Subject: survey drone with its own charging base

Hello,

We survey quarries, solar parks and power lines, and want to leave a drone on each client's site. It should be a multirotor for mapping and inspection, flown from our control room over the mobile network, that lands on a charging base and recharges unattended. We will equip 40 sites a year.

It carries a small mapping camera that tilts from 20° above the horizon to 20° past straight down, and up to 2 kg of other sensors beside it. We need 18 minutes of hover with the camera alone and 12 fully loaded, with full thrust at least 1.7 times the loaded weight. Take-off mass stays under 12.5 kg. If one motor or propeller fails, it must come down level. We must be able to cut all motors from afar, even if the flight computer has hung. A landing may put three times the loaded weight on the undercarriage, or the whole weight on one corner.

With propellers on, it must pass a 1.6 m door any way round. On its base it stands on a table of 800 x 700 mm, in a hut whose roof slides open for flights and closes 650 mm above the table. Together they weigh under 30 kg.

It lands within 35 mm of its mark, nose to the front. It should be full again in 90 minutes, or in three hours if one charging circuit has failed. An empty base must be safe to touch. The base takes 230 V through an IEC C14 inlet, draws 600 W at most and stands indoors at IP20. Plastic that encloses mains parts must be rated V-0.

This is a mid-priced product: spend on what flies, not on show. Our builder has milling, turning, sheet metal, welding, printing, plastics forming and routing, with outside suppliers for moulding, casting, composites, circuit boards and cable sets.

Regards,
Site Operations

**Design reasoning**

**What the brief turns into**

The craft comes to 89 N with its camera and 109 N with the 2 kg payload. That sets these cases:

- Full thrust: at least 1.7 x 109 = 185 N.
- Level hard landing: 3 x 109 / 2 = 164 N on each skid.
- Corner landing: 109 N on the end of one skid.
- Charging: a flight uses 80% of the packs, and two circuits must share the work.

**How many rotors pass a 1.6 m door**

I size each layout to the door, with 40 mm between propeller tips.

| Choice | Sized at the limit | Verdict |
|---|---|---|
| Four rotors | 639 mm propellers, 1.28 m² of disc | Most disc area, but with one rotor lost it cannot hold level without spinning |
| **Six rotors** | 507 mm, 1.21 m² | With one lost, its opposite is shut down and four remain |
| Eight rotors | 414 mm, 1.08 m² | Least area, and two more drives to buy |
| **Charging by contact** | 355 Wh in 90 minutes needs 237 W; two 10 A circuits give 504 W | Adds shoes and two small boards to the craft |
| Charging by induction | The same 237 W, up to 35 mm off centre | Possible, but a coil and its converter must fly every time |
| **Two frame plates, 40 mm apart** | An arm's 11.8 N m becomes 281 N in each plate | Light and stiff |
| One 2 mm plate | Up to 740 N across the sheet, at screw rows 16 mm apart | Bends the thin sheet, where two plates are loaded in their plane |

A 20 inch propeller with the same gap would span 1,604 mm, so I take 18 inch. The rotors stand about 497 mm from the centre, and the tips span 1,451 mm. Rigid arms then pass the door, so nothing needs to fold.

**Thrust, torque and time in the air**

At 5,800 rpm an 18 x 6.1 propeller lifts an estimated 35 N, so six give 210 N. Each motor drives its propeller directly.

| | Needed | Motor gives |
|---|---|---|
| Hover, camera only | 0.35 N m at 3,800 rpm | 0.55 N m rated |
| Hover, loaded | 0.43 N m at 4,200 rpm | 0.55 N m rated |
| Full thrust | 0.83 N m | 0.85 N m peak |

Hover takes 6 x 0.35 x 398 = 836 W at the shafts, or about 1,070 W from the packs with drive losses and electronics. Two 6S 10 Ah packs hold 444 Wh, and 80% of that lasts 20 minutes. Loaded, it is nearly 15.

**Arms that carry their own wiring**

Each arm is a 20 x 18 mm carbon tube. At the end of its root sleeve it sees 35 N x 234 mm = 8.2 N m, or 31 MPa. Stiffness decides the size: a 16 x 14 tube has half the second moment of area.

A slit aluminium sleeve runs from the root clamp to 104 mm along the arm, where a collar closes it on the tube. A cross screw sets the tube's rotation. Supply and signal leads run inside, so none hangs near a propeller. I estimate the arm's natural frequency at under 50 Hz. The rotors pass that while starting and hover at 63 Hz.

**Legs for a hard landing**

One strut per skid, 14 x 12 mm carbon, splays at 21° and sets the skids 509 mm apart. In the level landing, 164 N acts 96 mm outboard of the socket's mouth: 15.7 N m, or about 130 MPa. The corner landing gives at most 200 MPa. The aluminium socket shares the root clamp's screws, so the load goes straight into the frame. Foam sleeves 26 mm across cushion the skids.

**A landing surface that forgives 35 mm**

Each skid is one charging channel, with a sprung bronze shoe at front and rear. The shoes touch about 252 mm from the centreline. The plates reach from 200 to 292 mm, which allows 40 mm outward and 52 mm inward. Fore and aft there is about 50 mm. Plates, patches and screw heads lie flush, so a craft that lands further off can be slid home by hand.

Each channel has its own isolated supply, regulator, meter and relay. The relay is to close only when a 5 V probe finds a resistor on the craft; that circuit is still to be drawn, and has to tell the resistor from a hand or a wet deck and let go when the craft lifts off. A rib stands under each skid line, so a landing on the mark hardly bends the deck sheet.

**Camera and payload**

Two 12 mm rails hang in rubber grommets under the belly and carry both. A direct-drive gimbal motor tilts the camera from 30° up to 30° past straight down. With the 60 g camera 10 mm off balance it needs 0.006 N m, against 0.05 rated.

**Materials and processes at 40 a year**

| Pieces | Material | Process and what it asks |
|---|---|---|
| Frame plates | 6061-T6, 2 mm | Laser cut; heavier than carbon laminate, but the mass limit allows it |
| Root clamps, collars, leg sockets | 6061-T6 | Milled from bar; straight bores and saw slits |
| Root sleeves, motor seats | 6061-T6 | Turned, then slit or milled |
| Canopy, belly | ABS, 1.6 mm | Vacuum formed: cheap tools; sloped walls |
| Pod shells | PA6-GF30 | Moulded: 240 alike a year; 2° draft |
| Tray, tees, clips, hangers, stops, camera mount | ASA | Printed; where the load is high, the layers follow it |
| Base walls, ribs | 5052-H32, 2 mm | Laser cut and bent; steel would add about 3 kg in the walls |
| Deck, floor | PC V0, ABS V0, 10 mm | Routed from sheet |
| Contact plates | Brass C260, 3 mm | Laser cut, plated |

Motors, propellers, carbon tubes, packs, power modules, avionics, supplies and meters are bought.

**Power, leads and the remote cut-off**

Each pack feeds a solid-state switch module, and both feed one heavy-copper board between the plates. The power button under the belly switches both modules. The telemetry radio trips them within its own range, without going through the autopilot. Beyond that range a hung autopilot would leave the motors running, so the modem has a switch output too. The control room works it directly over the mobile network, without computer or autopilot, and its lead joins the same line and trips both modules. Pod leads have slack to let the cover down 30 mm, and the canopy's leads let it lift off.

**Building and servicing it**

1. Bond seats to arm tubes, and skids and struts to their tees; complete the arms.
2. Put clamps, leg sockets and boards on the lower plate; insert and pinch the arms.
3. Add the upper plate with its tray, then the avionics shelf, belly, payload rails and legs.
4. Fit the propellers, slide in the packs and close the canopy.
5. Build the base upward from its floor; the deck goes on last.

To change packs, lift the canopy, unplug them, open the straps, then slide each pack out sideways and lift it off.

**Check against the brief**

| Target | Verdict |
|---|---|
| Flown over the mobile network | 5G and LTE modem carried; to be tested |
| 2 kg payload | Enough thrust by estimate; rails and hangers to be tested |
| Hover 18 / 12 min | 20 / nearly 15 by estimate; to be tested |
| Thrust 1.7 times | 1.9 by estimate; to be tested |
| Take-off under 12.5 kg | 11.1 kg by estimate; to be weighed |
| One rotor lost | Four give 140 N against 109, but above their rated torque, at 0.65 N m against 0.55, and heading is not held; how long the motors bear it is to be worked out from their heating, then tested |
| Remote cut-off | By the modem, or by the radio within its range, both without the autopilot; to be tested |
| Landing loads | Tubes at 200 MPa or less, to be compared with their maker's strength; the sockets' grip against 7.8 N m of twist in the corner landing to be worked out; bonds and printed tees to be tested |
| 1.6 m door | Met: 1,451 mm |
| 650 mm roof | Met: 577 mm |
| 800 x 700 table | Met: 720 x 599 mm with knobs and inlet |
| Under 30 kg together | 22 to 24 kg by estimate; to be weighed |
| Camera tilt | Met in travel: 30° up, 30° past down; a clear view upward is missed, as the belly and the front propellers enter the picture |
| 35 mm landing error | Not shown yet: the plates allow it only while the heading is within 2.5°, with 40 mm at the tightest side, less 1.8 mm a degree; if test landings are less true, the plates must be wider |
| 90 min; 3 h on one circuit | 16 Ah at 20 A is 48 min, at 10 A 96 min, plus the final taper; to be tested |
| Recharges unattended | Not yet: the relays cannot close until the probe circuit is drawn |
| Empty base safe to touch | Missed until the probe circuit is drawn; with the relays open only its 5 V will remain |
| 230 V, C14 | Met: a fused C14 inlet feeds two 230 V supplies |
| 600 W | 504 W into the packs needs 84% efficiency overall; to be tested, and the knobs set below 10 A if it falls short |
| IP20 | To be tested |
| V-0 plastic | Met by the deck and floor sheet; to be confirmed for the bought parts in the walls |
| Mid-priced | Not costed; parts and work must be priced before release |

Weak spots still open: at full thrust the motors have 2% of torque in hand, and the 90 A pack plugs and 30 A pod plugs run at their rating. Either the controllers are capped near the 185 N needed, which takes 0.73 N m, or larger motors and plugs must be chosen. The camera has no roll axis; if trial pictures suffer from it, the mount must gain one.

**Looking up, the camera sees the belly**

For the view upward, a longer mount must hang the camera lower; how far has to be worked out from its lens, and the longer mount will bend more.

The longer mount is not in the model that follows, and it holds up release, as do the probe circuit and the cut-off's test: no craft goes to a site until the modem has stopped all six motors with the autopilot hung, the relays of an empty base stay open, and the picture at 20° up is clear of the belly. With a mapping lens the front propellers will still show in it.

design.py (build123d, millimetres) builds the pieces and their assembly, and ends with product, the parts list, where each made piece names the folder of its shop programs. Its other words: bodies: what moves as one, the first standing still; joins: how the copies of a body hold; joints: a tree, each at 0 in the pose drawn; holds_by: the pair that keeps a setting, or hand, or load; loose: taken away before the rest moves; cables: drawn only; order: each copy with the way it comes from, and how far; show: about six seconds of the product at work; bends: pressed aside as the other moves; carries: the load of its use; yearly: how many are made in a year; spec: the ratings, loads, sizes and flows of such a product; drives: what moves each axis; tools: tool points with their payload; balances: it walks, flies, swims or balances. Part 1 of 4:

FILE: design.py
"""Six-rotor mapping and inspection drone on its two-channel charging base."""

import functools
import math

from build123d import *


UP, DOWN = (0, 0, 1), (0, 0, -1)
ON = (Align.CENTER, Align.CENTER, Align.MIN)
UNDER = (Align.CENTER, Align.CENTER, Align.MAX)
CUT = Mode.SUBTRACT

# Metric screws
PITCH = {2.5: 0.45, 3: 0.5, 4: 0.7, 6: 0.75, 7: 0.75, 12: 1}
CLEAR = {2.5: 2.9, 3: 3.4, 4: 4.5}
SINK_D = {3: 6.8, 4: 9}
LEAD_IN = 0.4


def corners(x, y):
    return [(x, y), (-x, y), (-x, -y), (x, -y)]


def round_about(spots, azimuths, r):
    """The spots of a pattern that lies r from the centre, at each of the azimuths."""
    return [tuple(Vector(r + x, y).rotate(Axis.Z, a))[:2] for a in azimuths for x, y in spots]


def shifted(spots, by):
    return [(x + by[0], y + by[1]) for x, y in spots]


def polar(r, angle):
    return r * math.cos(math.radians(angle)), r * math.sin(math.radians(angle))


# Charging base
BASE_W, BASE_D, BASE_CORNER = 720, 580, 5
FOOT_D, FOOT_H, FOOT_AT = 20, 5, corners(300, 230)
SLAB_T, WALL_H = 10, 80
FLOOR_TOP = FOOT_H + SLAB_T
DECK_UNDER = FLOOR_TOP + WALL_H
DECK_TOP = DECK_UNDER + SLAB_T
WALL_T, WALL_BEND, WALL_FLANGE, WALL_INSET = 2, 2, 22, 1
RIM_INSET = 12
FLANGE_HOLE = RIM_INSET - WALL_INSET
CLINCH_HOLE, STUD_HOLE = 5.4, 4
LONG_WALL, SHORT_WALL, SHORT_FLANGE, RIB_LENGTH = 718, 573, 532, 360
LONG_SCREWS, SHORT_SCREWS, RIB_SCREWS = (-312, -104, 104, 312), (-241, 0, 241), (-150, 150)
RIM_SCREWS = [(x, s * (BASE_D / 2 - RIM_INSET)) for s in (-1, 1) for x in LONG_SCREWS] + [(s * (BASE_W / 2 - RIM_INSET), y) for s in (-1, 1) for y in SHORT_SCREWS]
RIB_X, RIB_WINDOWS, RIB_WINDOW_D = 254, (-120, -40, 40, 120), 44
EARTH_AT = {"front": -70, "rear": 225, "side": 120}  # a stud on each wall, whose flange is bare round it
EARTH_LUGS, EARTH_WASHER_T, M4_NUT_H = [(-25, 25), (25,), (-50, 0, 50), (-25, 25), (0,)], 0.5, 3.2  # under each nut, the heading of each wire's lug
PANEL_Z = 52
METER_X, METER_BEZEL, METER_CUT, METER_DEPTH = (-237, 222), (48, 29), (45.5, 26.5), 21
KNOB_X, KNOB_D, POT_HOLE = (-180, 165), 22, 7.2
SWITCH_X, SWITCH_BEZEL, SWITCH_CUT, SWITCH_DEPTH = 309, (31, 31), (28, 28), 24
INLET_X, INLET_CUT, INLET_DEPTH = 305, (27.5, 31.5), 26  # IEC 60320 C14 with fuse drawer
FAN_X, FAN_SIZE, FAN_DEPTH, FAN_HOLES = -150, 60, 15, corners(25, 25)
VENT_W, VENT_PITCH, VENT_COUNT, VENT_LENGTH = 4, 8, 20, 40
CONTACT_X, CONTACT_Y, CONTACT_SIZE, CONTACT_T = 246, 105, (92, 116), 3
CONTACT_HOLES = [(-23, -35), (-23, 35), (37, 0)]  # the first takes the plate's lead
PATCH_W, CONTACT_CORNER, POCKET_PLAY = 38, 3, 0.2
PATCH_X = CONTACT_X - (CONTACT_SIZE[0] + PATCH_W) / 2
POCKET_X, POCKET_SIZE = CONTACT_X - PATCH_W / 2, (CONTACT_SIZE[0] + PATCH_W + 2 * POCKET_PLAY, CONTACT_SIZE[1] + 2 * POCKET_PLAY)  # plate and patch lie flush with the deck
SUPPLY_AT, SUPPLY_SIZE, SUPPLY_HOLES, SUPPLY_BLOCK = [(50, 200), (50, 75)], (215, 115, 30), corners(75, 25), 12  # one for each channel
CHARGER_AT, CHARGER_SIZE, CHARGER_HOLES = [(-150, -70), (150, -70)], (65, 110, 38), [(0, -40), (0, 40)]
RELAY_AT, RELAY_SIZE, RELAY_HOLES, RELAY_LIFT = [(-50, -130), (50, -130)], (70, 80), corners(29, 34), 15
RELAY_TERMINALS = {"J1": (12, 34, 90), "J2": (12, -34, 270), "J3": (-12, 34, 90)}  # supply, charge and fan: x, y, facing
SADDLE_AT, SADDLE_ROOM, SADDLE_W = [(311, y) for y in (-170, 0, 170)], (30, 19), 12  # for the mains leads
BOARD_T = 1.6
CONTACTS = [Pos(0, y, 0) * Rot(0, 0, a) * Pos(CONTACT_X, 0, 0) for a in (0, 180) for y in (-CONTACT_Y, CONTACT_Y)]
CONTACT_SCREWS = [(s * (CONTACT_X + x), y + middle) for s in (1, -1) for middle in (-CONTACT_Y, CONTACT_Y) for x, y in CONTACT_HOLES]
RIB_FEET = [(s * RIB_X, y) for s in (-1, 1) for y in RIB_SCREWS]
FLOOR_SCREWS = RIM_SCREWS + RIB_FEET + [p for holes, spots in ((SUPPLY_HOLES, SUPPLY_AT), (CHARGER_HOLES, CHARGER_AT), (RELAY_HOLES, RELAY_AT)) for at in spots for p in shifted(holes, at)]

LANDED_HEADING = 1

# Centre frame
PLATE_T, PLATE_GAP, PLATE_REACH, PLATE_TIP, PLATE_CORNER = 2, 40, 178, 22, 6
LOWER_Z = 422
LOWER_TOP = LOWER_Z + PLATE_T
UPPER_Z = LOWER_TOP + PLATE_GAP
UPPER_TOP = UPPER_Z + PLATE_T
AZIMUTHS = [60 * k for k in range(6)]
COLUMNS = corners(74, 86)
SHELF_POSTS = corners(80, 101)  # the packs slide out sideways between them
END_WINDOW = (116, 60, 60)  # radius, length, width
SIDE_WINDOW = (132, 32, 80)
ARM_WINDOW = (104, 56, 26)
WINDOW_CORNER, HUB_WINDOW = 8, 48
CLAMP_R, CLAMP_SIZE, CLAMP_AXIS, CLAMP_LEAD_IN = 162, (28, 35), 15.5, 1.2
CLAMP_HOLES, CLAMP_THREAD, CLAMP_SLIT, CLAMP_BOLT_Z = corners(8, 13.5), 7, 1.5, 34

# Arms, measured along the tube from the middle of the root clamp
# An arm with its pod bends at under 50 Hz, which the rotors pass as they start: they hover at 63 Hz and more
DIHEDRAL, ARM_LENGTH = 3, 338
TUBE_D, TUBE_BORE, TUBE_START, TUBE_LENGTH = 20, 18, -11, 317
TUBE_PLAY = 0.05  # taken off arms, struts and root sleeves
SLEEVE_D, SLEEVE_LENGTH, SLEEVE_SLIT, PIN_HOLE, LOCATING_HOLE = 25, 115, 2, 3.2, 3.1
COLLAR_AT, COLLAR_D, COLLAR_W, COLLAR_LUG, COLLAR_SCREW_Z = 95, 29, 10, 12, -17
CLIP_AT, CLIP_W, CLIP_OUT, CLIP_AIM = 80, 10, 24, (-42, 8)  # the aim is a heading and an elevation
CLIP_SOCKET = Pos(0, -CLIP_OUT, 0) * Rot(0, 0, CLIP_AIM[0]) * Rot(0, 90 - CLIP_AIM[1], 0)

# Motor pod, measured from where the motor's axis meets the tube's
SEAT_START, SEAT_FLOOR, SEAT_HEAD, SEAT_END = -76, -32, -20, 16
SEAT_BAR, SEAT_WIRE_HOLE, SEAT_SHAFT_HOLE = 30, 12, 10
SEAT_TOP, SEAT_UNDER, SEAT_BOTTOM, SEAT_STEP = 8, 3, -12.5, -26
SEAT_PIN_X, SEAT_PIN_D, SEAT_PIN_L = -60, 3, 4  # it ends flush with the tube's bore
SEAT_PIN_HOLE = SEAT_PIN_D - 0.02  # reamed under size, so that the seat grips its ISO 2338 m6 pin
SEAT_COVER_HOLES, SEAT_COVER_THREAD = [(-26, -5.5), (-26, 5.5)], 5.5
MOTOR_HOLES = [polar(12.5, 45 + 90 * k) for k in range(4)]  # four M3 on a 25 circle
POD_ROWS = [(-12.5, 36, 43), (-7.5, 35.8, 42.8), (-2.5, 35.4, 42.5), (2.5, 34.4, 42), (7.5, 32.3, 40.5), (12.5, 29.2, 37.6), (17, 26.5, 33.5)]  # z, radius, tail
POD_WALL, POD_DRAFT, POD_MOUTH, POD_COVER_T = 1.6, 2, 47, 1.5
POD_BOSSES, POD_BOSS_D, POD_PILOT, POD_PILOT_DEPTH = [polar(32.8, 0), polar(34.2, 110), polar(34.2, -110)], 4.4, 1.8, 10
POD_VENTS, POD_VENT = [(x, s * 21) for s in (-1, 1) for x in (-2, 4, 10, 16)], (11, 3)
ESC_AT, ESC_SIZE, PHASE_X, PHASE_D = (11, -5), (30, 24, 12), -8, 2.3
ESC_SOCKETS = {"XT30": Pos(-ESC_SIZE[0] / 2, -ESC_AT[1], 6) * Rot(0, 0, 180), "MR30": Pos(PHASE_X, ESC_SIZE[1] / 2, 1.5) * Rot(0, 0, 90)}  # supply and phases

# Outrunner, bought complete and balanced
SHAFT_D, SHAFT_Z, PILOT_D, PILOT_Z = 5, 6, 3.95, 46.5
MOTOR_FOOT_D, MOTOR_FOOT_Z, MOTOR_NECK_D = 34, 14, 20
STATOR_D, STATOR_Z, STATOR_H, SLOTS = 45, 21, 9, 24
BELL_D, BELL_BORE, BELL_HUB_D = 52, 46, 22
RING_Z, BELL_Z, BELL_RIM_Z, BELL_WEB_Z, BELL_TOP = 19, 33, 34.5, 36.5, 39
BELL_VENTS, BELL_VENT_R, BELL_VENT_W, BELL_VENT_ARC = 6, 17.5, 8, 22
PROP_HUB_D, PROP_HUB_H, PROP_HOLES, WASHER_D, WASHER_T = 22, 6, [(0, -6), (0, 6)], 20, 1.5  # two M3 at 12 with a 4 pilot
PROP_HEADINGS = (120, 149, 36, 102, 53, 66)
BLADE_ROWS = [  # radius, leading edge, trailing edge, twist, thickness, camber of an 18 x 6.1 propeller
    (6, 8.5, -8.5, 0, 4.4, 0), (20, 9.5, -10, 7, 4.2, 0), (35, 11, -22, 14, 3.6, 1), (52, 12.5, -33, 15, 3.2, 1.6),
    (75, 13, -34, 14, 3, 1.8), (105, 13, -30, 12, 2.6, 1.6), (140, 12, -25, 10, 2.2, 1.4), (175, 10, -20, 8, 1.8, 1.2),
    (205, 7.5, -15.5, 7, 1.4, 1), (221, 5, -12.5, 7, 1.1, 0.6), (228.5, 0, -9, 7, 0.8, 0.2)]

# Shells: corners of the half section as radius, height and blend radius
SHELL_T = 1.6
CANOPY_LINE = [(0, 577), (154, 577, 20), (185, 510, 30), (211, 484, 28), (214, 426)]
CANOPY_RIM = CANOPY_LINE[-1][1]
POST_H, POST_R, SCOOP_AZIMUTHS = 30, 170, (-17, 197)
SCOOP_R, SCOOP_OUT, SCOOP_BLEND, SCOOP_Z = 33, 189, 5, UPPER_TOP + POST_H + SHELL_T
POSTS = [polar(POST_R, a) for a in SCOOP_AZIMUTHS]
NOTCH_W, NOTCH_CORNER, NOTCH_TOP, NOTCH_BOTTOM = 30, 8, 456, 427
ARCH_LINE = [(104, CANOPY_RIM - 1), (100, 446, 20), (62, 489, 20)]  # half width, height, blend radius
BRACKET_AZIMUTHS, BRACKET_SCREW_Z, BRACKET_T, BRACKET_NOSE = (60, 120, 240, 300), 465, 4, 12
SHOULDER_ANTENNA = (15, 499)  # azimuth, height
NOSE_Y, NOSE_TOP, PUCK_D, PUCK_FOOT_D, PUCK_H = -220, 519, 72, 58, 11
NOSE_SCREWS, NOSE_HOLE_Z, PUCK_HOLES = (-94, -86), 499, [(-10, -12), (10, -12)]
BELLY_LIFT = 20
BELLY_Z = LOWER_Z - BELLY_LIFT - SHELL_T
BELLY_LINE = [(0, BELLY_Z), (138, BELLY_Z, 30), (201, 420, 12), (204.5, 481)]
BELLY_RIM, BELLY_FRONT, BELLY_DRAFT = BELLY_LINE[-1][1], 198, 3
LEG_WINDOW, LEG_WINDOW_CORNER = (148, 48, 24), 6.5  # radius, length, width
LAMP_X, LAMP_Z, LAMP_HOLE = -46, 448, 5.1
BUTTON_AT, LANDING_AT, LANDING_EYES, LANDING_HOLES = {"arming": (0, -112), "power": (0, 122)}, (0, 96), [(-9, 0), (9, 0)], [(-21, 0), (21, 0)]
BLADE_AT, STUD_CLEAR = [(-124, -35), (124, -35)], 6.5
GIMBAL_LEAD_AT, COAX_AT, GROMMET_HOLE = (-24, -122), [(-104, -100), (104, -100)], 9

# Landing gear, measured along the strut from the skid's axis
LEG_D, LEG_BORE, SPLAY, LEG_TOP_X = 14, 12, 21, 138
FOAM_D, SKID_LENGTH = 26, 400
FERRULE_D, FERRULE_T, FERRULE_BORE, FERRULE_DEPTH = 20, 1, 10, 9
SKID_Z = DECK_TOP + FOAM_D / 2
SKID_X = LEG_TOP_X + (LOWER_Z - SKID_Z) * math.tan(math.radians(SPLAY))
LEG_REACH = (LOWER_Z - SKID_Z) / math.cos(math.radians(SPLAY))
STRUT_START, STRUT_LENGTH, STRUT_SCREW = 28, 282, 294
SOCKET_START, SOCKET_W, SOCKET_FLANGE, SOCKET_T, SOCKET_BLEND, SOCKET_WIRE_HOLE = 268, 20, (-20, 38), 5, 5.5, 12
SOCKET_TAPS, LEG_HOLE = [(-14, -13.5), (-14, 13.5)], 14
SOCKET_LUG, SOCKET_BOLT, SOCKET_SAW, SOCKET_SAW_X = 17, (-10.5, SOCKET_START + 8), 63, -31  # the pinch bolt passes beside the strut
SOCKET_HOLES = [(CLAMP_R + x - LEG_TOP_X, y) for x, y in CLAMP_HOLES]
TEE_D, TEE_HALF, TEE_HEIGHT, TEE_BOLTS, TEE_PORT = 22, 26, 66, (-19, 19), (-2.5, 18)
TEE_WEB, TEE_WEB_HEIGHT = 15, 51
HOLDER_Y, HOLDER_LENGTH, HOLDER_D, HOLDER_HALF, HOLDER_TOP, HOLDER_BOLT_Z = 104, 20, 19, 12, 15, 10.5
INNER_FOAM = HOLDER_Y - HOLDER_LENGTH / 2 - TEE_HALF
OUTER_FOAM = SKID_LENGTH / 2 - HOLDER_Y - HOLDER_LENGTH / 2
SHOE_T, SHOE_W, SHOE_BEND, SHOE_HEAD, SHOE_LEGS, SHOE_ANGLES = 0.4, 12, 2, 4.5, (21.5, 13.2, 4), (70, 45)
SHOE_FREE = 6  # in the air the toe hangs so many degrees lower: 2 mm in all, or 4.5 N on the plate
STRUT_CLIPS, STRUT_CLIP_OFFSET, STRUT_CLIP_H, WHIP_D = (124, 206), (3, -14), 16, 9
WHIP_LENGTH, STUB_LENGTH, WHIP_CAP, ARM_ANTENNA_LENGTH, SHOULDER_LENGTH = 158, 66, 12, 115, 76
CAP_BORE = 7.8  # stretched over the 8 mm tip
BLADE_LONG, BLADE_SHORT = (26, 140), (24, 88)
PRINT_PLAY = 0.2

# Batteries, boards and avionics
PACK_SIZE, PACK_X = (66, 180, 58), 35
TRAY_T, TRAY_LIP, TRAY_STOP, STRAP_Y, STRAP_W, STRAP_T = 2, 10, 4, (-35, 35), 20, 1.5
PACK_Z = UPPER_TOP + TRAY_T
TRAY_HALF, TRAY_EAR, PACK_PLAY, PACK_PULL = PACK_X + PACK_SIZE[0] / 2, 12, 1, 87
TRAY_RIB, TRAY_FLARE, TRAY_RAMP = 3, (16, 3), (6, 1.5)  # the lead-ins as length and rise
MODULE_AT, MODULE_SIZE, MODULE_HOLES = (59, -122), (50, 28, 16), [(-15, 0), (15, 0)]
SHELF_LIFT, SHELF_T, SHELF_SIZE = 65, 2, (176, 216)
SHELF_Z = PACK_Z + SHELF_LIFT
SHELF_TOP = SHELF_Z + SHELF_T
DAMPERS, AUTOPILOT_PLATE, AUTOPILOT_SIZE = corners(16, 54), (46, 122), (44, 85, 14)
DAMPER_H, DAMPER_D, DAMPER_WALL, DAMPER_HOLE = 12, 13, 0.7, 6  # the four carry the autopilot at 25 Hz
AUTOPILOT_Z = SHELF_TOP + DAMPER_H
COMPUTER_AT, COMPUTER_SIZE, COMPUTER_HOLES = (59, 0), (58, 88, 22), corners(24.5, 29)  # four M2.5 on 58 x 49
MODEM_AT, MODEM_SIZE, MODEM_HOLES = (-60, 26), (52, 70, 18), [(0, -26), (0, 26)]
RADIO_AT, RADIO_SIZE, RADIO_HOLES = (-60, -41), (52, 36, 14), [(-18, 0), (18, 0)]
BOARD_LIFT = 6
BOARD_Z = LOWER_TOP + BOARD_LIFT
POWER_BOARD_R, POWER_HOLES = 60, [polar(33, 45 + 90 * k) for k in range(4)]
PLUGS = {"XT90": (21, 10.5, 28, 10.9), "XT60": (15.5, 8, 18.5, 7.2), "XT30": (10, 5.2, 15, 5), "MR30": (11.5, 5.2, 15, 3.5)}  # width, height, length, pin pitch
PLUG_PINS = {"XT90": (24.6, 3.8), "XT60": (16.4, 2.7), "XT30": (13.1, 1.9)}  # behind the mouth, hole
PLUG_NOSE, PLUG_GRIP = 6, 10
PLUS_SIDE = {"XT90": -1, "XT60": -1, "XT30": 1}  # the pin that an Amass board socket marks plus, seen from the board: 1 is left
MODULE_SOCKET = Pos(MODULE_SIZE[0] / 2, 0, (MODULE_SIZE[2] - PLUGS["XT90"][1]) / 2)
PACK_AZIMUTHS, REGULATOR_AZIMUTHS, CHARGE_AZIMUTHS = (270, 90), (30, 210), (330, 150)
POWER_SOCKETS = {"XT90": PACK_AZIMUTHS, "XT60": AZIMUTHS, "XT30": REGULATOR_AZIMUTHS + CHARGE_AZIMUTHS}
REGULATOR_R, REGULATOR_SIZE, REGULATOR_HOLES = 126, (46, 26, 14), [(-17, 0), (17, 0)]
CHARGE_R, CHARGE_SIZE, CHARGE_HOLES = 126, (52, 48), [(-9, 18), (21, -3), (-20, -18)]
CHARGE_SOCKETS, CHARGE_SIGNAL = {"J1": (10, 24, 90), "J2": (-26, -2, 180)}, (-10.5, -19)  # x, y, facing
CLAMP_SCREWS = round_about(CLAMP_HOLES, AZIMUTHS, CLAMP_R)
BOARD_SCREWS = POWER_HOLES + round_about(CHARGE_HOLES, CHARGE_AZIMUTHS, CHARGE_R)
REGULATOR_SCREWS = round_about(REGULATOR_HOLES, REGULATOR_AZIMUTHS, REGULATOR_R)
SOCKET_SCREWS = round_about(SOCKET_TAPS, (0, 180), LEG_TOP_X)
LOWER_HOLES = CLAMP_SCREWS + COLUMNS + BOARD_SCREWS + REGULATOR_SCREWS + SOCKET_SCREWS
MODULE_SCREWS = round_about(shifted(MODULE_HOLES, MODULE_AT), (0, 180), 0)
UPPER_HOLES = CLAMP_SCREWS + COLUMNS + POSTS + SHELF_POSTS + MODULE_SCREWS
COMPUTER_SCREWS = shifted(COMPUTER_HOLES, COMPUTER_AT)
RADIO_SCREWS = shifted(MODEM_HOLES, MODEM_AT) + shifted(RADIO_HOLES, RADIO_AT)
SHELF_HOLES = SHELF_POSTS + RADIO_SCREWS

# Camera and its rails
RAIL_D, RAIL_BORE, RAIL_X, RAIL_DROP, RAIL_LENGTH = 12, 10, 58, 12, 190
RAIL_Z = BELLY_Z - RAIL_DROP
HANGER_T, HANGER_W, HANGER_EYE, HANGER_D, RAIL_GRIP = 7, 10, 16, 23, 0.6  # the grommet's bore is RAIL_GRIP under the rail
GROMMET_LIP, STOP_D, STOP_W, STOP_FLAT, STOP_PLAY = 1.5, 20, 10, 9, 0.5  # a bolted stop lies inside each grommet
STOP_Y = COLUMNS[0][1] - HANGER_W / 2 - GROMMET_LIP - STOP_PLAY - STOP_W / 2
CAMERA_Y, CAMERA_Z, CAMERA_SIZE = -42, 351, (29, 30, 32)
YOKE_X, YOKE_T, YOKE_W, YOKE_BAR, YOKE_EYE, YOKE_SCREW, YOKE_GUSSET = -27, 3, 28, 5, 17, 11, (14, 21)
GIMBAL_D, GIMBAL_CASE, GIMBAL_BELL, GIMBAL_BORE, GIMBAL_HOLES = 28, 6, 9, 6, [(0, -9), (0, 9)]
CRADLE_T, CAMERA_HOLES = 3, [(-8, 0), (8, 0)]
CRADLE_X = YOKE_X + YOKE_T + GIMBAL_CASE + GIMBAL_BELL
CAMERA_X = CRADLE_X + CRADLE_T + CAMERA_SIZE[0] / 2


# Features that many pieces share


def facing(at, way=UP):
    """A place at that point with its z axis along way."""
    return Location(Plane(origin=at, z_dir=way))


def peg(at, way, d, length, mode=Mode.ADD):
    with Locations(facing(at, way)):
        Cylinder(d / 2, length, align=ON, mode=mode)


def through_holes(spots, d, start=-100, depth=200):
    with Locations(*[(x, y, start) for x, y in spots]):
        Cylinder(d / 2, depth, align=ON, mode=CUT)


def drill_point(d):
    return d / 2 / math.tan(math.radians(59))


def tapped_hole(at, way, d, depth):
    """A blind thread, drilled three pitches deeper."""
    core, deep = d - PITCH[d], depth + 3 * PITCH[d]
    peg(at, way, d, depth, CUT)
    peg(at, way, core, deep, CUT)
    with Locations(facing(at, way) * Pos(0, 0, deep)):
        Cone(core / 2, 0, drill_point(core), align=ON, mode=CUT)


def countersink(at, way, d, sink):
    with Locations(facing(at, way)):
        Cone(sink / 2, d / 2, (sink - d) / 2, align=ON, mode=CUT)


def turned(outline):
    """A body of revolution about z from (radius, z) corners."""
    with BuildPart() as body:
        with BuildSketch(Plane.XZ):
            Polygon(*outline, align=None)
        revolve(axis=Axis.Z)
    return body.part


def tube(d, bore, length):
    with BuildPart() as body:
        with BuildSketch():
            Circle(d / 2)
            Circle(bore / 2, mode=CUT)
        extrude(amount=length)
    return body.part


def slab(size, corner, height):
    with BuildPart() as body:
        with BuildSketch():
            RectangleRounded(*size, corner)
        extrude(amount=height)
    return body.part


# Charging base


def make_deck():
    with BuildPart() as deck:
        add(slab((BASE_W, BASE_D), BASE_CORNER, SLAB_T))
        through_holes(RIM_SCREWS, CLEAR[4])
        for x, y in RIM_SCREWS:
            countersink((x, y, SLAB_T), DOWN, CLEAR[4], SINK_D[4])
        with BuildSketch(Plane.XY.offset(SLAB_T)):
            with Locations(*corners(POCKET_X, CONTACT_Y)):
                RectangleRounded(*POCKET_SIZE, CONTACT_CORNER)
        extrude(amount=-CONTACT_T, mode=CUT)
        through_holes(CONTACT_SCREWS, CLEAR[3])
    return deck.part


def make_floor():
    with BuildPart() as floor:
        add(slab((BASE_W, BASE_D), BASE_CORNER, SLAB_T))
        through_holes(FLOOR_SCREWS, CLEAR[4])
        for x, y in FLOOR_SCREWS:
            countersink((x, y, 0), UP, CLEAR[4], SINK_D[4])
    return floor.part


def channel(length, top_nuts, bottom_nuts, earth=None):
    """A bent wall: the web lies on z = 0, y is its height, the flanges point to +z."""
    with BuildPart() as wall:
        with BuildSketch(Plane.YZ) as section:
            Rectangle(WALL_H, WALL_FLANGE, align=(Align.CENTER, Align.MIN))
            fillet(section.vertices().group_by(Axis.Y)[0], WALL_BEND + WALL_T)
            with Locations((0, WALL_T)):
                RectangleRounded(WALL_H - 2 * WALL_T, 2 * WALL_FLANGE, WALL_BEND, align=(Align.CENTER, Align.MIN), mode=CUT)
        extrude(amount=length / 2, both=True)
        for side, nuts in ((1, top_nuts), (-1, bottom_nuts)):
            for x in nuts:
                peg((x, 0, FLANGE_HOLE), (0, side, 0), CLINCH_HOLE, WALL_H, CUT)
        if earth is not None:
            peg((earth, 0, FLANGE_HOLE), (0, -1, 0), STUD_HOLE, WALL_H, CUT)
    return wall.part


def make_front_wall():
    y = PANEL_Z - FLOOR_TOP - WALL_H / 2
    with BuildPart() as wall:
        add(channel(LONG_WALL, LONG_SCREWS, LONG_SCREWS, EARTH_AT["front"]))
        with BuildSketch():
            with Locations(*[(-x, y) for x in METER_X]):
                Rectangle(*METER_CUT)
            with Locations(*[(-x, y) for x in KNOB_X]):
                Circle(POT_HOLE / 2)
            with Locations((-SWITCH_X, y)):
                Rectangle(*SWITCH_CUT)
        extrude(amount=WALL_T, mode=CUT)
    return wall.part


def make_rear_wall():
    with BuildPart() as wall:
        add(channel(LONG_WALL, LONG_SCREWS, LONG_SCREWS, EARTH_AT["rear"]))
        with BuildSketch():
            with Locations((INLET_X, 0)):
                Rectangle(*INLET_CUT)
            with Locations(*[(FAN_X + x, y) for x, y in FAN_HOLES]):
                Circle(CLEAR[4] / 2)
            for k in range(-3, 4):
                with Locations((FAN_X + k * VENT_PITCH, 0)):
                    SlotOverall(2 * math.sqrt((FAN_SIZE / 2 - 2) ** 2 - (k * VENT_PITCH) ** 2), VENT_W, rotation=90)
        extrude(amount=WALL_T, mode=CUT)
    return wall.part


def make_side_wall():
    with BuildPart() as wall:
        add(channel(SHORT_FLANGE, SHORT_SCREWS, SHORT_SCREWS, EARTH_AT["side"]))
        with BuildSketch():
            Rectangle(SHORT_WALL, WALL_H - 2 * (WALL_BEND + WALL_T) - 1)
        extrude(amount=WALL_T)
        with BuildSketch():  # air inlet
            with GridLocations(VENT_PITCH, 0, VENT_COUNT, 1):
                SlotOverall(VENT_LENGTH, VENT_W, rotation=90)
        extrude(amount=WALL_T, mode=CUT)
    return wall.part


def make_deck_rib():
    with BuildPart() as rib:
        add(channel(RIB_LENGTH, (), RIB_SCREWS))
        through_holes([(x, 0) for x in RIB_WINDOWS], RIB_WINDOW_D)
    return rib.part


def make_contact_plate():
    with BuildPart() as plate:
        add(slab(CONTACT_SIZE, CONTACT_CORNER, CONTACT_T))
        through_holes(CONTACT_HOLES, CLEAR[3])
        for x, y in CONTACT_HOLES:
            countersink((x, y, CONTACT_T), DOWN, CLEAR[3], SINK_D[3])
    return plate.part


def make_deck_patch():
    return slab((PATCH_W, CONTACT_SIZE[1]), CONTACT_CORNER, CONTACT_T)


def make_relay_board():
    with BuildPart() as board:
        add(slab(RELAY_SIZE, 3, BOARD_T))
        through_holes(RELAY_HOLES, 4.3)
    return board.part


def snap_in(bezel, cut, depth, proud=2):
    """A panel unit: the bezel stands on z = 0, the body passes the wall and two barbs spring out behind it."""
    with BuildPart() as unit:
        add(slab(bezel, 1, proud))
        Box(cut[0] - 0.2, cut[1] - 0.2, depth, align=UNDER)
        with BuildSketch(Plane.XZ):
            with Locations((0, -WALL_T - 0.05)):
                Polygon((-cut[0] / 2 - 0.5, 0), (-cut[0] / 2 + 0.2, -6), (cut[0] / 2 - 0.2, -6), (cut[0] / 2 + 0.5, 0), align=None)
        extrude(amount=4, both=True)
    return unit.part


def make_meter():
    with BuildPart() as meter:
        add(snap_in(METER_BEZEL, METER_CUT, METER_DEPTH))
        with Locations((0, 0, 0.5)):
            Box(40, 22, 2, align=ON, mode=CUT)
    return meter.part


def make_meter_lens():
    return slab((40, 22), 0.5, 1)


def make_mains_switch():
    with BuildPart() as switch:
        add(snap_in(SWITCH_BEZEL, SWITCH_CUT, SWITCH_DEPTH))
        with Locations((0, 0, -6)):
            Box(23.2, 25, 10, align=ON, mode=CUT)
    return switch.part


def make_rocker():
    with BuildPart() as rocker:
        with BuildSketch(Plane.YZ):
            Polygon((-11, -2), (11, -2), (11.5, 3), (0, 4), (-10.5, 7.5), align=None)
        extrude(amount=11.5, both=True)
    return rocker.part


def make_mains_inlet():
    with BuildPart() as inlet:
        add(snap_in((31, 35), INLET_CUT, INLET_DEPTH))
        with Locations((0, 4, -14)):
            Box(24, 16.5, 20, align=ON, mode=CUT)
        with Locations((-7, 2, -14), (7, 2, -14), (0, 6, -14)):
            Box(2, 4, 13, align=ON)
        with Locations((0, -10.5, 2)):
            Box(22, 8, 1, align=ON)
    return inlet.part


def make_potentiometer():
    with BuildPart() as pot:
        Cylinder(8.5, 9, align=UNDER)
        Cylinder(3.5, 7, align=ON)
        peg((0, 0, -4), UP, 6.06, 12, CUT)
    return pot.part


def make_pot_shaft():
    with BuildPart() as shaft:
        peg((0, 0, -4), UP, 6, 20)
        with Locations((0, 2.5, 8)):
            Box(7, 2, 9, align=ON, mode=CUT)
    return shaft.part


def make_knob():
    with BuildPart() as knob:
        add(turned([(7.5, 0), (KNOB_D / 2, 0), (KNOB_D / 2, 3), (8.5, 5), (7.5, 16), (6.5, 17), (0, 17), (0, 6), (7.5, 6)]))
        with PolarLocations(9, 12):
            with Locations((0, 0, 5.5)):
                Cylinder(1.3, 12, align=ON, mode=CUT)
        with BuildSketch(Plane.XY.offset(6)):  # tight on a 6 mm D shaft
            Circle(5.95 / 2)
            with Locations((0, 2.5)):
                Rectangle(7, 2, mode=CUT)
        extrude(amount=7, mode=CUT)
    return knob.part


def module(size, holes, d, depth=5):
    """A boxed unit with tapped holes in its underside."""
    with BuildPart() as unit:
        add(slab(size[:2], 3, size[2]))
        through_holes(holes, d, 0, depth)
    return unit.part


def finned(size, holes, d, depth, fins):
    with BuildPart() as unit:
        add(module(size, holes, d, depth))
        with Locations((0, 0, size[2])):
            with GridLocations((size[0] - 10) / fins, 0, fins, 1):
                Box((size[0] - 10) / fins / 2, size[1] - 16, size[2] / 4, align=UNDER, mode=CUT)
    return unit.part


def make_supply():
    with BuildPart() as supply:
        add(finned(SUPPLY_SIZE, SUPPLY_HOLES, 4, 8, 12))
        with Locations((SUPPLY_SIZE[0] / 2, 0, 6)):
            Box(SUPPLY_BLOCK, 96, 18, align=(Align.MIN, Align.CENTER, Align.MIN))
    return supply.part


def make_fan():
    with BuildPart() as fan:
        add(slab((FAN_SIZE, FAN_SIZE), 4, FAN_DEPTH))
        through_holes([(0, 0)], FAN_SIZE - 3)
        through_holes(FAN_HOLES, CLEAR[4])
        Cylinder(13, FAN_DEPTH, align=ON)
        with PolarLocations(0, 2, angular_range=180):
            Box(FAN_SIZE - 1, 3, 2, align=ON)
        with PolarLocations(19.5, 7):
            with Locations((0, 0, 9)):
                Box(15, 13, 1, rotation=(40, 0, 0))
    return fan.part


def make_terminal_block():
    with BuildPart() as block:
        Box(9, 10.2, 11, align=ON)
        through_holes([(0, -2.54), (0, 2.54)], 3.8, 9, 3)
    return block.part


def make_cable_saddle():
    width, height = SADDLE_ROOM
    with BuildPart() as saddle:
        with BuildSketch(Plane.XZ):
            with Locations((0, 1 + height / 2)):
                RectangleRounded(width + 2, height + 2, 3)
                RectangleRounded(width, height, 2, mode=CUT)
            Rectangle(width + 10, 1, align=(Align.CENTER, Align.MIN))
        extrude(amount=SADDLE_W / 2, both=True)
    return saddle.part


def make_foot():
    return turned([(0, 0), (FOOT_D / 2, 0), (FOOT_D / 2 - 1.6, -FOOT_H), (0, -FOOT_H)])


# Centre frame


def window(size, azimuths):
    with Locations(*[Rot(0, 0, a) * Pos(size[0], 0) for a in azimuths]):
        RectangleRounded(size[1], size[2], WINDOW_CORNER, mode=CUT)


def plate_outline():
    """Twelve sides: a short one at each arm."""
    with BuildSketch() as outline:
        Polygon(*round_about([(0, -PLATE_TIP), (0, PLATE_TIP)], AZIMUTHS, PLATE_REACH), align=None)
        fillet(outline.vertices(), PLATE_CORNER)
    return outline.sketch


def make_lower_plate():
    with BuildPart() as plate:
        with BuildSketch():
            add(plate_outline())
            Circle(HUB_WINDOW / 2, mode=CUT)
            window(END_WINDOW, PACK_AZIMUTHS)
            window(ARM_WINDOW, BRACKET_AZIMUTHS)
        extrude(amount=PLATE_T)
        through_holes(LOWER_HOLES, CLEAR[3])
        through_holes([(s * LEG_TOP_X, 0) for s in (-1, 1)], LEG_HOLE)
        through_holes(COAX_AT, GROMMET_HOLE)
    return plate.part


def make_upper_plate():
    with BuildPart() as plate:
        with BuildSketch() as outline:
            add(plate_outline())
            with Locations(*POSTS):
                Circle(8)
            fillet([v for v in outline.vertices() if min(math.dist((v.X, v.Y), p) for p in POSTS) < 8.1 and abs(v.X) < PLATE_REACH - 1], 4)
            Circle(HUB_WINDOW, mode=CUT)
            window(END_WINDOW, PACK_AZIMUTHS)
            window(SIDE_WINDOW, REGULATOR_AZIMUTHS + CHARGE_AZIMUTHS)
            with Locations(*[(s * (TRAY_HALF + STRAP_T), y) for s in (-1, 1) for y in STRAP_Y]):
                SlotCenterToCenter(STRAP_W, 6, rotation=90, mode=CUT)
        extrude(amount=PLATE_T)
        through_holes(UPPER_HOLES, CLEAR[3])
    return plate.part


def make_root_clamp():
    length, width = CLAMP_SIZE
    with BuildPart() as clamp:
        with BuildSketch(Plane.YZ):
            Rectangle(width, PLATE_GAP, align=(Align.CENTER, Align.MIN))
        extrude(amount=length / 2, both=True)
        with Locations(Pos(0, 0, CLAMP_AXIS) * Rot(0, 90 - DIHEDRAL, 0)):
            Cylinder(TUBE_BORE / 2, 2 * length, mode=CUT)
            with Locations((0, 0, TUBE_START)):  # sleeve and tube stop on this shoulder
                Cylinder(SLEEVE_D / 2, 2 * length, align=ON, mode=CUT)
            with Locations((0, 0, length / 2 - CLAMP_LEAD_IN)):
                Cone(SLEEVE_D / 2, SLEEVE_D / 2 + 3, 3, align=ON, mode=CUT)
        with Locations((0, 0, CLAMP_AXIS)):
            Box(length, CLAMP_SLIT, PLATE_GAP, align=ON, mode=CUT)
        peg((0, -width / 2, CLAMP_BOLT_Z), (0, 1, 0), CLEAR[4], width, CUT)
        peg((0, width / 2, CLAMP_AXIS), (0, -1, 0), 3, width / 2, CUT)
        for x, y in CLAMP_HOLES:
            tapped_hole((x, y, 0), UP, 3, CLAMP_THREAD)
            tapped_hole((x, y, PLATE_GAP), DOWN, 3, CLAMP_THREAD)
    return clamp.part


def make_battery_tray():
    width, length, _ = PACK_SIZE
    stop, (flare, rise) = length / 2 + PACK_PLAY, TRAY_FLARE
    back = stop + TRAY_STOP + rise
    with BuildPart() as tray:
        with BuildSketch():
            Rectangle(2 * TRAY_HALF, 2 * back)
            with Locations(*[(x - math.copysign(TRAY_EAR, x), y) for x, y in SHELF_POSTS]):
                SlotCenterToCenter(2 * TRAY_EAR, TRAY_EAR)
            with GridLocations(2 * PACK_X, length / 2 - 4, 2, 2):
                RectangleRounded(width - 22, length / 2 - 22, 6, mode=CUT)
        extrude(amount=TRAY_T)
        with BuildSketch(Plane.XZ):  # a ramp at each open side
            Polygon((TRAY_HALF - TRAY_RAMP[0], TRAY_T), (TRAY_HALF, TRAY_T - TRAY_RAMP[1]), (TRAY_HALF, TRAY_T), align=None)
            mirror(about=Plane.YZ)
        extrude(amount=stop, both=True, mode=CUT)
        with BuildSketch(Plane.XY.offset(TRAY_T)):  # a rib between the packs and a flared stop at each end
            Polygon((0, 0), (TRAY_RIB / 2, 0), (TRAY_RIB / 2, stop), (TRAY_HALF - flare, stop), (TRAY_HALF, stop + rise), (TRAY_HALF, back),
                    (TRAY_HALF - flare, stop + TRAY_STOP), (0, stop + TRAY_STOP), align=None)
            mirror(about=Plane.YZ)
            mirror(about=Plane.XZ)
        extrude(amount=TRAY_LIP)
        through_holes(SHELF_POSTS, CLEAR[3])
    return tray.part


def make_battery():
    with BuildPart() as pack:
        Box(*PACK_SIZE, align=ON)
        fillet(pack.edges().filter_by(Axis.Y), 4)
    return pack.part


def make_strap():
    height = PLATE_T + TRAY_T + PACK_SIZE[2]
    with BuildPart() as strap:
        with BuildSketch(Plane.XZ):
            with Locations((0, height / 2)):
                RectangleRounded(2 * (TRAY_HALF + STRAP_T), height + 2 * STRAP_T, STRAP_T + 0.5)
                RectangleRounded(2 * TRAY_HALF, height, 0.5, mode=CUT)
        extrude(amount=STRAP_W / 2, both=True)
    return strap.part


def make_avionics_shelf():
    with BuildPart() as shelf:
        with BuildSketch():
            RectangleRounded(*SHELF_SIZE, 10)
            RectangleRounded(44, 76, WINDOW_CORNER, mode=CUT)
            with Locations(COMPUTER_AT):
                RectangleRounded(32, 76, WINDOW_CORNER, mode=CUT)
        extrude(amount=SHELF_T)
        through_holes(SHELF_HOLES, CLEAR[3])
        through_holes(DAMPERS, DAMPER_HOLE)
        through_holes(COMPUTER_SCREWS, CLEAR[2.5])
    return shelf.part


def make_autopilot_plate():
    with BuildPart() as plate:
        add(slab(AUTOPILOT_PLATE, 6, SHELF_T))
        through_holes(DAMPERS, DAMPER_HOLE)
    return plate.part


def make_autopilot():
    with BuildPart() as pilot:
        add(slab(AUTOPILOT_SIZE[:2], 5, AUTOPILOT_SIZE[2]))
        chamfer(pilot.edges().group_by(Axis.Z)[-1], 1.5)
        with Locations((0, 0, AUTOPILOT_SIZE[2])):
            with GridLocations(28, 16, 2, 4):
                Box(4.5, 11, 4, align=UNDER, mode=CUT)
    return pilot.part


def make_damper():  # a hollow ball with a grommet at each end
    with BuildPart() as damper:
        with Locations((0, 0, DAMPER_H / 2)):
            Sphere(DAMPER_D / 2)
        with Locations((0, 0, -SHELF_T / 2), (0, 0, DAMPER_H + SHELF_T / 2)):
            add(grommet(DAMPER_HOLE / 2, DAMPER_HOLE, SHELF_T))
        with Locations((0, 0, DAMPER_H / 2)):
            Sphere(DAMPER_D / 2 - DAMPER_WALL, mode=CUT)
        through_holes([(0, 0)], DAMPER_HOLE / 2 + 1)
    return damper.part


def pin_holes(kind, at, facing_angle):
    behind, d = PLUG_PINS[kind]
    through_holes(shifted(round_about([(0, s * PLUGS[kind][3] / 2) for s in (-1, 1)], [facing_angle], -behind), at), d)


def make_power_board():
    with BuildPart() as board:
        with BuildSketch():
            RegularPolygon(POWER_BOARD_R, 12, major_radius=False, rotation=15)
        extrude(amount=BOARD_T)
        through_holes(POWER_HOLES, 3.2)
        for kind, azimuths in POWER_SOCKETS.items():
            for azimuth in azimuths:
                pin_holes(kind, polar(POWER_BOARD_R, azimuth), azimuth)
    return board.part


def make_charge_board():
    with BuildPart() as board:
        add(slab(CHARGE_SIZE, 2, BOARD_T))
        through_holes(CHARGE_HOLES, 3.2)
        for x, y, angle in CHARGE_SOCKETS.values():
            pin_holes("XT30", (x, y), angle)
    return board.part


def plug_section(kind, inset):
    """The keyed outline of an XT connector: the two corners at its minus pin are cut off."""
    width, height = PLUGS[kind][:2]
    with BuildSketch(Plane.YZ) as section:
        with Locations((0, height / 2)):
            Rectangle(width - 2 * inset, height - 2 * inset)
        chamfer(section.vertices().group_by(Axis.X)[0 if PLUS_SIDE.get(kind) == 1 else -1], height / 4 - inset / 2)
    return section.sketch


def make_socket(kind):
    with BuildPart() as socket:
        extrude(plug_section(kind, 0), PLUGS[kind][2], dir=(-1, 0, 0))
        extrude(plug_section(kind, 0.8), PLUG_NOSE, dir=(-1, 0, 0), mode=CUT)
    return socket.part


def make_plug(kind):
    with BuildPart() as plug:
        extrude(plug_section(kind, 0), PLUG_GRIP, dir=(1, 0, 0))
        extrude(plug_section(kind, 0.78), PLUG_NOSE, dir=(-1, 0, 0))
    return plug.part


def with_sockets(body, sockets):
    """A unit with the mouths of its keyed sockets."""
    with BuildPart() as unit:
        add(body)
        for kind, place in sockets.items():
            extrude(place * plug_section(kind, 0.8), PLUG_NOSE, dir=(place * Pos(-1, 0, 0)).position - place.position, mode=CUT)
    return unit.part


def make_power_module():
    return with_sockets(module(MODULE_SIZE, MODULE_HOLES, 3, 7), {"XT90": MODULE_SOCKET})


def make_motor_controller():
    return with_sockets(slab(ESC_SIZE[:2], 1, ESC_SIZE[2]), ESC_SOCKETS)


# Arm


def make_arm_tube():
    with BuildPart() as arm:
        with Locations(Pos(TUBE_START, 0, 0) * Rot(0, 90, 0)):
            add(tube(TUBE_D - TUBE_PLAY, TUBE_BORE, TUBE_LENGTH))
        peg((0, 0, 0), (0, 1, 0), LOCATING_HOLE, TUBE_D, CUT)
        peg((ARM_LENGTH + SEAT_PIN_X, 0, 0), DOWN, SEAT_PIN_D, TUBE_D, CUT)
    return arm.part


SLEEVE_R, SLEEVE_END = (SLEEVE_D - TUBE_PLAY) / 2, TUBE_START + SLEEVE_LENGTH
SLEEVE_OUTLINE = [(SLEEVE_R - LEAD_IN, TUBE_START), (SLEEVE_R, TUBE_START + LEAD_IN), (SLEEVE_R, SLEEVE_END - LEAD_IN), (SLEEVE_R - LEAD_IN, SLEEVE_END)]
SLEEVE_BORE = [(TUBE_D / 2 + LEAD_IN, SLEEVE_END), (TUBE_D / 2, SLEEVE_END - LEAD_IN), (TUBE_D / 2, TUBE_START)]


def make_root_sleeve():
    with BuildPart() as sleeve:
        with Locations(Rot(0, 90, 0)):
            add(turned([*SLEEVE_OUTLINE, *SLEEVE_BORE]))
        with BuildSketch(Plane.YZ.offset(TUBE_START)):
            Rectangle(SLEEVE_SLIT, SLEEVE_D, align=(Align.CENTER, Align.MAX))
        extrude(amount=SLEEVE_LENGTH, mode=CUT)
        peg((0, 0, 0), (0, 1, 0), LOCATING_HOLE, SLEEVE_D, CUT)
    return sleeve.part


def collar_outline():
    with BuildSketch(Plane.YZ) as outline:
        Circle(COLLAR_D / 2)
        Rectangle(COLLAR_LUG, COLLAR_W / 2 - COLLAR_SCREW_Z, align=(Align.CENTER, Align.MAX))
        fillet([v for v in outline.vertices() if -COLLAR_D / 2 < v.Y < -COLLAR_D / 4], 3.5)
    return outline.sketch


def make_sleeve_collar():
    with BuildPart() as collar:
        extrude(collar_outline(), COLLAR_W / 2, both=True)
        with BuildSketch(Plane.YZ):
            Circle(SLEEVE_D / 2)
            Rectangle(SLEEVE_SLIT, COLLAR_D, align=(Align.CENTER, Align.MAX))
        extrude(amount=COLLAR_W / 2, both=True, mode=CUT)
        with BuildSketch(Plane.XZ):
            with Locations((0, COLLAR_SCREW_Z)):
                Rectangle(2 * COLLAR_W, COLLAR_W, align=(Align.CENTER, Align.MAX))
                Circle(COLLAR_W / 2, mode=CUT)
        extrude(amount=COLLAR_LUG, both=True, mode=CUT)
        peg((0, 0, COLLAR_SCREW_Z), (0, 1, 0), CLEAR[3], COLLAR_D, CUT)
        peg((0, 0, COLLAR_SCREW_Z), (0, -1, 0), 3, COLLAR_D, CUT)
    return collar.part


SEAT_OUTLINE = [(SLEEVE_D / 2 - 1, SEAT_START), (SLEEVE_D / 2, SEAT_START + 1), (SLEEVE_D / 2, SEAT_FLOOR - 2.5), (SEAT_BAR / 2, SEAT_FLOOR), (SEAT_BAR / 2, SEAT_END)]
SEAT_BORE = [(TUBE_D / 2 + LEAD_IN, SEAT_START), (TUBE_D / 2, SEAT_START + LEAD_IN), (TUBE_D / 2, SEAT_FLOOR), (SEAT_WIRE_HOLE / 2, SEAT_FLOOR)]


def make_motor_seat():
    with BuildPart() as seat:
        with Locations(Rot(0, 90, 0)):
            add(turned([*SEAT_OUTLINE, (0, SEAT_END), (0, SEAT_HEAD + 1), (SEAT_WIRE_HOLE / 2, SEAT_HEAD + 1), *SEAT_BORE[::-1]]))
        with BuildSketch(Plane.XZ):  # the motor's face, the room under the tongue and the cover's face
            with Locations((SEAT_STEP, SEAT_TOP)):
                Rectangle(50, 10, align=(Align.MIN, Align.MIN))
            with Locations((SEAT_HEAD, SEAT_UNDER)):
                Rectangle(50, 20, align=(Align.MIN, Align.MAX))
            with Locations((SEAT_FLOOR - 2.5, SEAT_BOTTOM)):
                Rectangle(50, 10, align=(Align.MIN, Align.MAX))
        extrude(amount=SEAT_BAR, both=True, mode=CUT)
        peg((SEAT_PIN_X, 0, 0), DOWN, SEAT_PIN_HOLE, SLEEVE_D, CUT)
        through_holes(MOTOR_HOLES, CLEAR[3])
        through_holes([(0, 0)], SEAT_SHAFT_HOLE)
        for x, y in SEAT_COVER_HOLES:
            tapped_hole((x, y, SEAT_BOTTOM), UP, 3, SEAT_COVER_THREAD)
    return seat.part


def pod_body(inset=0.0):
    """The rounded pod, drawn out toward the arm."""
    with BuildPart() as pod:
        for z, radius, tail in POD_ROWS:
            with BuildSketch(Plane.XY.offset(z)):
                with Locations(((radius - tail) / 2, 0)):
                    Ellipse((radius + tail) / 2 - inset, radius - inset)
        loft()
    return pod.part


def pod_room():
    """What the shell holds, with the motor's opening, the arm's slot and the screws' holes."""
    bottom, top = POD_ROWS[0][0], POD_ROWS[-1][0]
    slot, lean = SLEEVE_D / 2 + PRINT_PLAY, math.tan(math.radians(POD_DRAFT))
    with BuildPart() as room:
        add(pod_body(POD_WALL * 1.2))
        split(bisect_by=Plane.XY.offset(top - POD_WALL), keep=Keep.BOTTOM)
        fillet(room.edges().group_by(Axis.Z)[-1], POD_WALL / 2)
        with Locations(*[(x, y, bottom) for x, y in POD_BOSSES]):
            Cone(POD_BOSS_D / 2, POD_BOSS_D / 2 + lean * (top - bottom) / 2, top - bottom, align=ON, mode=CUT)
            Cone(POD_PILOT / 2, POD_PILOT / 2 - 0.1, POD_PILOT_DEPTH, align=ON)
        peg((0, 0, top), DOWN, POD_MOUTH, 2 * POD_WALL)
        with BuildSketch(Plane.YZ.offset(SEAT_FLOOR + 6)):
            with BuildLine():
                Polyline((-slot, 0), (-slot + lean * bottom, bottom), (slot - lean * bottom, bottom), (slot, 0))
                ThreePointArc((slot, 0), (0, slot), (-slot, 0))
            make_face()
        extrude(amount=-20)
    return room.part


def make_pod_shell():
    with BuildPart() as shell:
        add(pod_body())
        add(pod_room(), mode=CUT)
    return shell.part


def make_pod_cover():
    _, radius, tail = POD_ROWS[0]
    with BuildPart() as cover:
        with BuildSketch():
            with Locations(((radius - tail) / 2, 0)):
                Ellipse((radius + tail) / 2 - 0.3, radius - 0.3)
            with Locations(*POD_VENTS):
                SlotOverall(*POD_VENT, rotation=90, mode=CUT)
        extrude(amount=POD_COVER_T)
        through_holes(POD_BOSSES, 2.4)
        through_holes(SEAT_COVER_HOLES, CLEAR[3])
    return cover.part


def make_arm_clip():
    with BuildPart() as clip:
        with BuildSketch(Plane.YZ):
            Circle(SLEEVE_D / 2 + 2)
            Rectangle(CLIP_OUT, 8, align=(Align.MAX, Align.CENTER))
        extrude(amount=CLIP_W / 2, both=True)
        with Locations(CLIP_SOCKET):
            Cylinder(WHIP_D / 2 + 2, 16)
            with Locations((0, 0, -5)):
                Cylinder(WHIP_D / 2 + PRINT_PLAY / 2, 30, align=ON, mode=CUT)
            Cylinder(2, 14, align=UNDER, mode=CUT)
        peg((-CLIP_W, 0, 0), (1, 0, 0), SLEEVE_D + PRINT_PLAY, 2 * CLIP_W, CUT)
    return clip.part


# Motor and propeller


def make_stator():
    """The motor's fixed part: foot, bearing tube and windings."""
    with BuildPart() as stator:
        with BuildSketch(Plane.XY.offset(STATOR_Z)):
            Circle(STATOR_D / 2)
            with PolarLocations(STATOR_D / 2 - 4.5, SLOTS, 180 / SLOTS):
                Rectangle(11, 1.2, mode=CUT)
        extrude(amount=STATOR_H)
        with BuildSketch(Plane.XY.offset(STATOR_Z - 2)):  # the coils
            with PolarLocations(0, SLOTS):
                Polygon((13, -1), (20.5, -1.9), (20.5, 1.9), (13, 1), align=None)
        extrude(amount=STATOR_H + 4)
        peg((0, 0, SEAT_TOP), UP, MOTOR_FOOT_D, MOTOR_FOOT_Z - SEAT_TOP)
        peg((0, 0, SEAT_TOP), UP, MOTOR_NECK_D, BELL_Z - SEAT_TOP - 0.1)
        through_holes([(0, 0)], SHAFT_D + 0.05)
        through_holes(MOTOR_HOLES, 3, SEAT_TOP, MOTOR_FOOT_Z - SEAT_TOP)
    return stator.part

def make_motor_bell():
    """The motor's turning part: vented bell, magnet ring and shaft."""
    with BuildPart() as bell:
        add(turned([(0, SHAFT_Z), (SHAFT_D / 2, SHAFT_Z), (SHAFT_D / 2, BELL_Z), (BELL_BORE / 2, BELL_Z), (BELL_BORE / 2, RING_Z), (BELL_D / 2, RING_Z),
                    (BELL_D / 2, BELL_Z - 0.3), (BELL_D / 2 - 0.3, BELL_Z), (BELL_D / 2, BELL_Z + 0.3), (BELL_D / 2, BELL_RIM_Z), (BELL_D / 2 - 2, BELL_WEB_Z),
                    (BELL_HUB_D / 2, BELL_WEB_Z), (BELL_HUB_D / 2, BELL_TOP - LEAD_IN), (BELL_HUB_D / 2 - LEAD_IN, BELL_TOP), (PILOT_D / 2, BELL_TOP),
                    (PILOT_D / 2, PILOT_Z - LEAD_IN), (PILOT_D / 2 - LEAD_IN, PILOT_Z), (0, PILOT_Z)]))
        with BuildSketch(Plane.XY.offset(BELL_Z)):
            with PolarLocations(0, BELL_VENTS):
                SlotArc(Edge.make_circle(BELL_VENT_R, start_angle=-BELL_VENT_ARC / 2, end_angle=BELL_VENT_ARC / 2), BELL_VENT_W)
        extrude(amount=BELL_TOP - BELL_Z, mode=CUT)
        through_holes(PROP_HOLES, 3)
    return bell.part


def make_prop_washer():
    with BuildPart() as washer:
        add(tube(WASHER_D, 4.2, WASHER_T))
        through_holes(PROP_HOLES, PIN_HOLE)
    return washer.part


@functools.cache
def make_anticlockwise_propeller():
    with BuildPart() as blade:
        for radius, lead, trail, twist, thick, camber in BLADE_ROWS:
            with BuildSketch(Plane.YZ.offset(radius).rotated((twist, 0, 0))):
                with BuildLine():
                    back = Spline((lead, 0.2), ((lead + trail) / 2, camber + thick / 2), (trail, 0.2))
                    face = Spline((trail, -0.2), ((lead + trail) / 2, camber - thick / 2), (lead, -0.2))
                    Line(back @ 1, face @ 0)
                    Line(face @ 1, back @ 0)
                make_face()
        loft()
    with BuildPart() as propeller:
        Cylinder(PROP_HUB_D / 2, PROP_HUB_H)
        with PolarLocations(0, 2):
            add(blade.part)
        through_holes([(0, 0)], 4)
        through_holes(PROP_HOLES, PIN_HOLE)
    return propeller.part


def make_clockwise_propeller():
    with BuildPart() as propeller:
        add(make_anticlockwise_propeller())
        mirror(about=Plane.XZ, mode=Mode.REPLACE)
    return propeller.part


# Shells


def shell_body(line, inset=0.0, past=0.0):
    """The solid inside a half section, made smaller by inset and run on past its open end."""
    rising = 1 if line[-1][1] > line[0][1] else -1
    sides = []
    for a, b in zip(line, line[1:]):
        along = Vector(b[0] - a[0], b[1] - a[1]).normalized()
        sides.append((Vector(a[0], a[1]) + Vector(-along.Y, along.X) * inset * rising, along))
    bends = []
    for (p, u), (q, v), corner in zip(sides, sides[1:], line[1:]):
        turn = u.cross(v).Z
        bends.append((p + u * ((q - p).cross(v).Z / turn), corner[2] - inset * math.copysign(1, turn * rising)))
    p, u = sides[-1]
    end = p + u * ((line[-1][1] + past * rising - p.Y) / u.Y)
    with BuildPart() as body:
        with BuildSketch(Plane.XZ) as section:
            Polygon((0, sides[0][0].Y), *[(c.X, c.Y) for c, _ in bends], (end.X, end.Y), (0, end.Y), align=None)
            for corner, radius in bends:
                fillet(section.vertices().sort_by_distance(corner)[0], radius)
        revolve(axis=Axis.Z)
    return body.part


def on_canopy(azimuth, z):
    """The place on the straight part of the shoulder or skirt at that height; its z axis points out of the wall."""
    a, b = next((a, b) for a, b in zip(CANOPY_LINE[1:], CANOPY_LINE[2:]) if b[1] <= z <= a[1])
    slope = math.degrees(math.atan2(a[1] - b[1], b[0] - a[0]))
    return Rot(0, 0, azimuth) * Pos(a[0] + (a[1] - z) / math.tan(math.radians(slope)), 0, z) * Rot(0, slope, 0)


@functools.cache
def canopy_body(inset=0.0, past=0.0):
    scoop = shell_body([(0, SCOOP_Z), (SCOOP_R, SCOOP_Z, 6), (SCOOP_R + 6, CANOPY_LINE[0][1] + 10)], -inset)
    with BuildPart() as body:
        with Locations(Rot(0, 0, 90)):
            add(shell_body(CANOPY_LINE, inset, past))
        with Locations(*[Rot(0, 0, a) * Pos(SCOOP_OUT, 0, 0) for a in SCOOP_AZIMUTHS]):
            add(scoop, mode=CUT)
        rims = body.edges().filter_by(lambda e: e.geom_type == GeomType.BSPLINE or (abs((e @ 0.5).Z - SCOOP_Z + inset) < 0.01 and e.radius > 2 * SCOOP_R))
        fillet(rims, SCOOP_BLEND - inset)
    return body.part


def arm_notch(low, high):
    with BuildPart() as notch:
        with BuildSketch(Plane.YZ.offset(PLATE_REACH + 2)):
            with Locations((0, (low + high) / 2)):
                RectangleRounded(NOTCH_W, high - low, NOTCH_CORNER)
        extrude(amount=50)
    return notch.part


def arch_section():
    with BuildSketch(Plane.XZ) as arch:
        Polygon(*[(x, z) for x, z, *_ in ARCH_LINE], *[(-x, z) for x, z, *_ in ARCH_LINE[::-1]], align=None)
        for x, z, radius in ARCH_LINE[1:]:
            fillet([v for v in arch.vertices() if math.dist((abs(v.X), v.Y), (x, z)) < 0.01], radius)
    return arch.sketch


CANOPY_HOLES = [*[(on_canopy(a, BRACKET_SCREW_Z), CLEAR[3]) for a in BRACKET_AZIMUTHS], *[(Pos(x, y, SCOOP_Z), CLEAR[3]) for x, y in POSTS],
                *[(on_canopy(a, NOSE_HOLE_Z), CLEAR[3]) for a in NOSE_SCREWS], (on_canopy(-90, NOSE_HOLE_Z), 6), (on_canopy(*SHOULDER_ANTENNA), STUD_CLEAR)]


def make_canopy():
    with BuildPart() as canopy:
        add(canopy_body())
        add(canopy_body(SHELL_T, 2), mode=CUT)
        with PolarLocations(0, len(AZIMUTHS)):
            add(arm_notch(CANOPY_RIM - 20, NOTCH_TOP), mode=CUT)
        extrude(arch_section(), 250, dir=(0, -1, 0), mode=CUT)
        for place, d in CANOPY_HOLES:
            with Locations(place):
                Cylinder(d / 2, 8, mode=CUT)
    return canopy.part


def on_belly_front(x, z):
    return Pos(x, -BELLY_FRONT + (BELLY_RIM - z) * math.tan(math.radians(BELLY_DRAFT)), z) * Rot(90 + BELLY_DRAFT, 0, 0)


def belly_body(inset=0.0, past=0.0):
    with BuildPart() as body:
        with Locations(Rot(0, 0, 90)):
            add(shell_body(BELLY_LINE, inset, past))
        split(bisect_by=Plane(on_belly_front(0, BELLY_RIM)).offset(-inset), keep=Keep.BOTTOM)
    return body.part


BELLY_HOLES = [*[(spot, CLEAR[3]) for spot in COLUMNS + shifted(LANDING_HOLES, LANDING_AT)], *[(spot, STUD_CLEAR) for spot in BLADE_AT], (GIMBAL_LEAD_AT, GROMMET_HOLE),
               *[(spot, 12.5) for spot in [*BUTTON_AT.values(), *shifted(LANDING_EYES, LANDING_AT)]]]
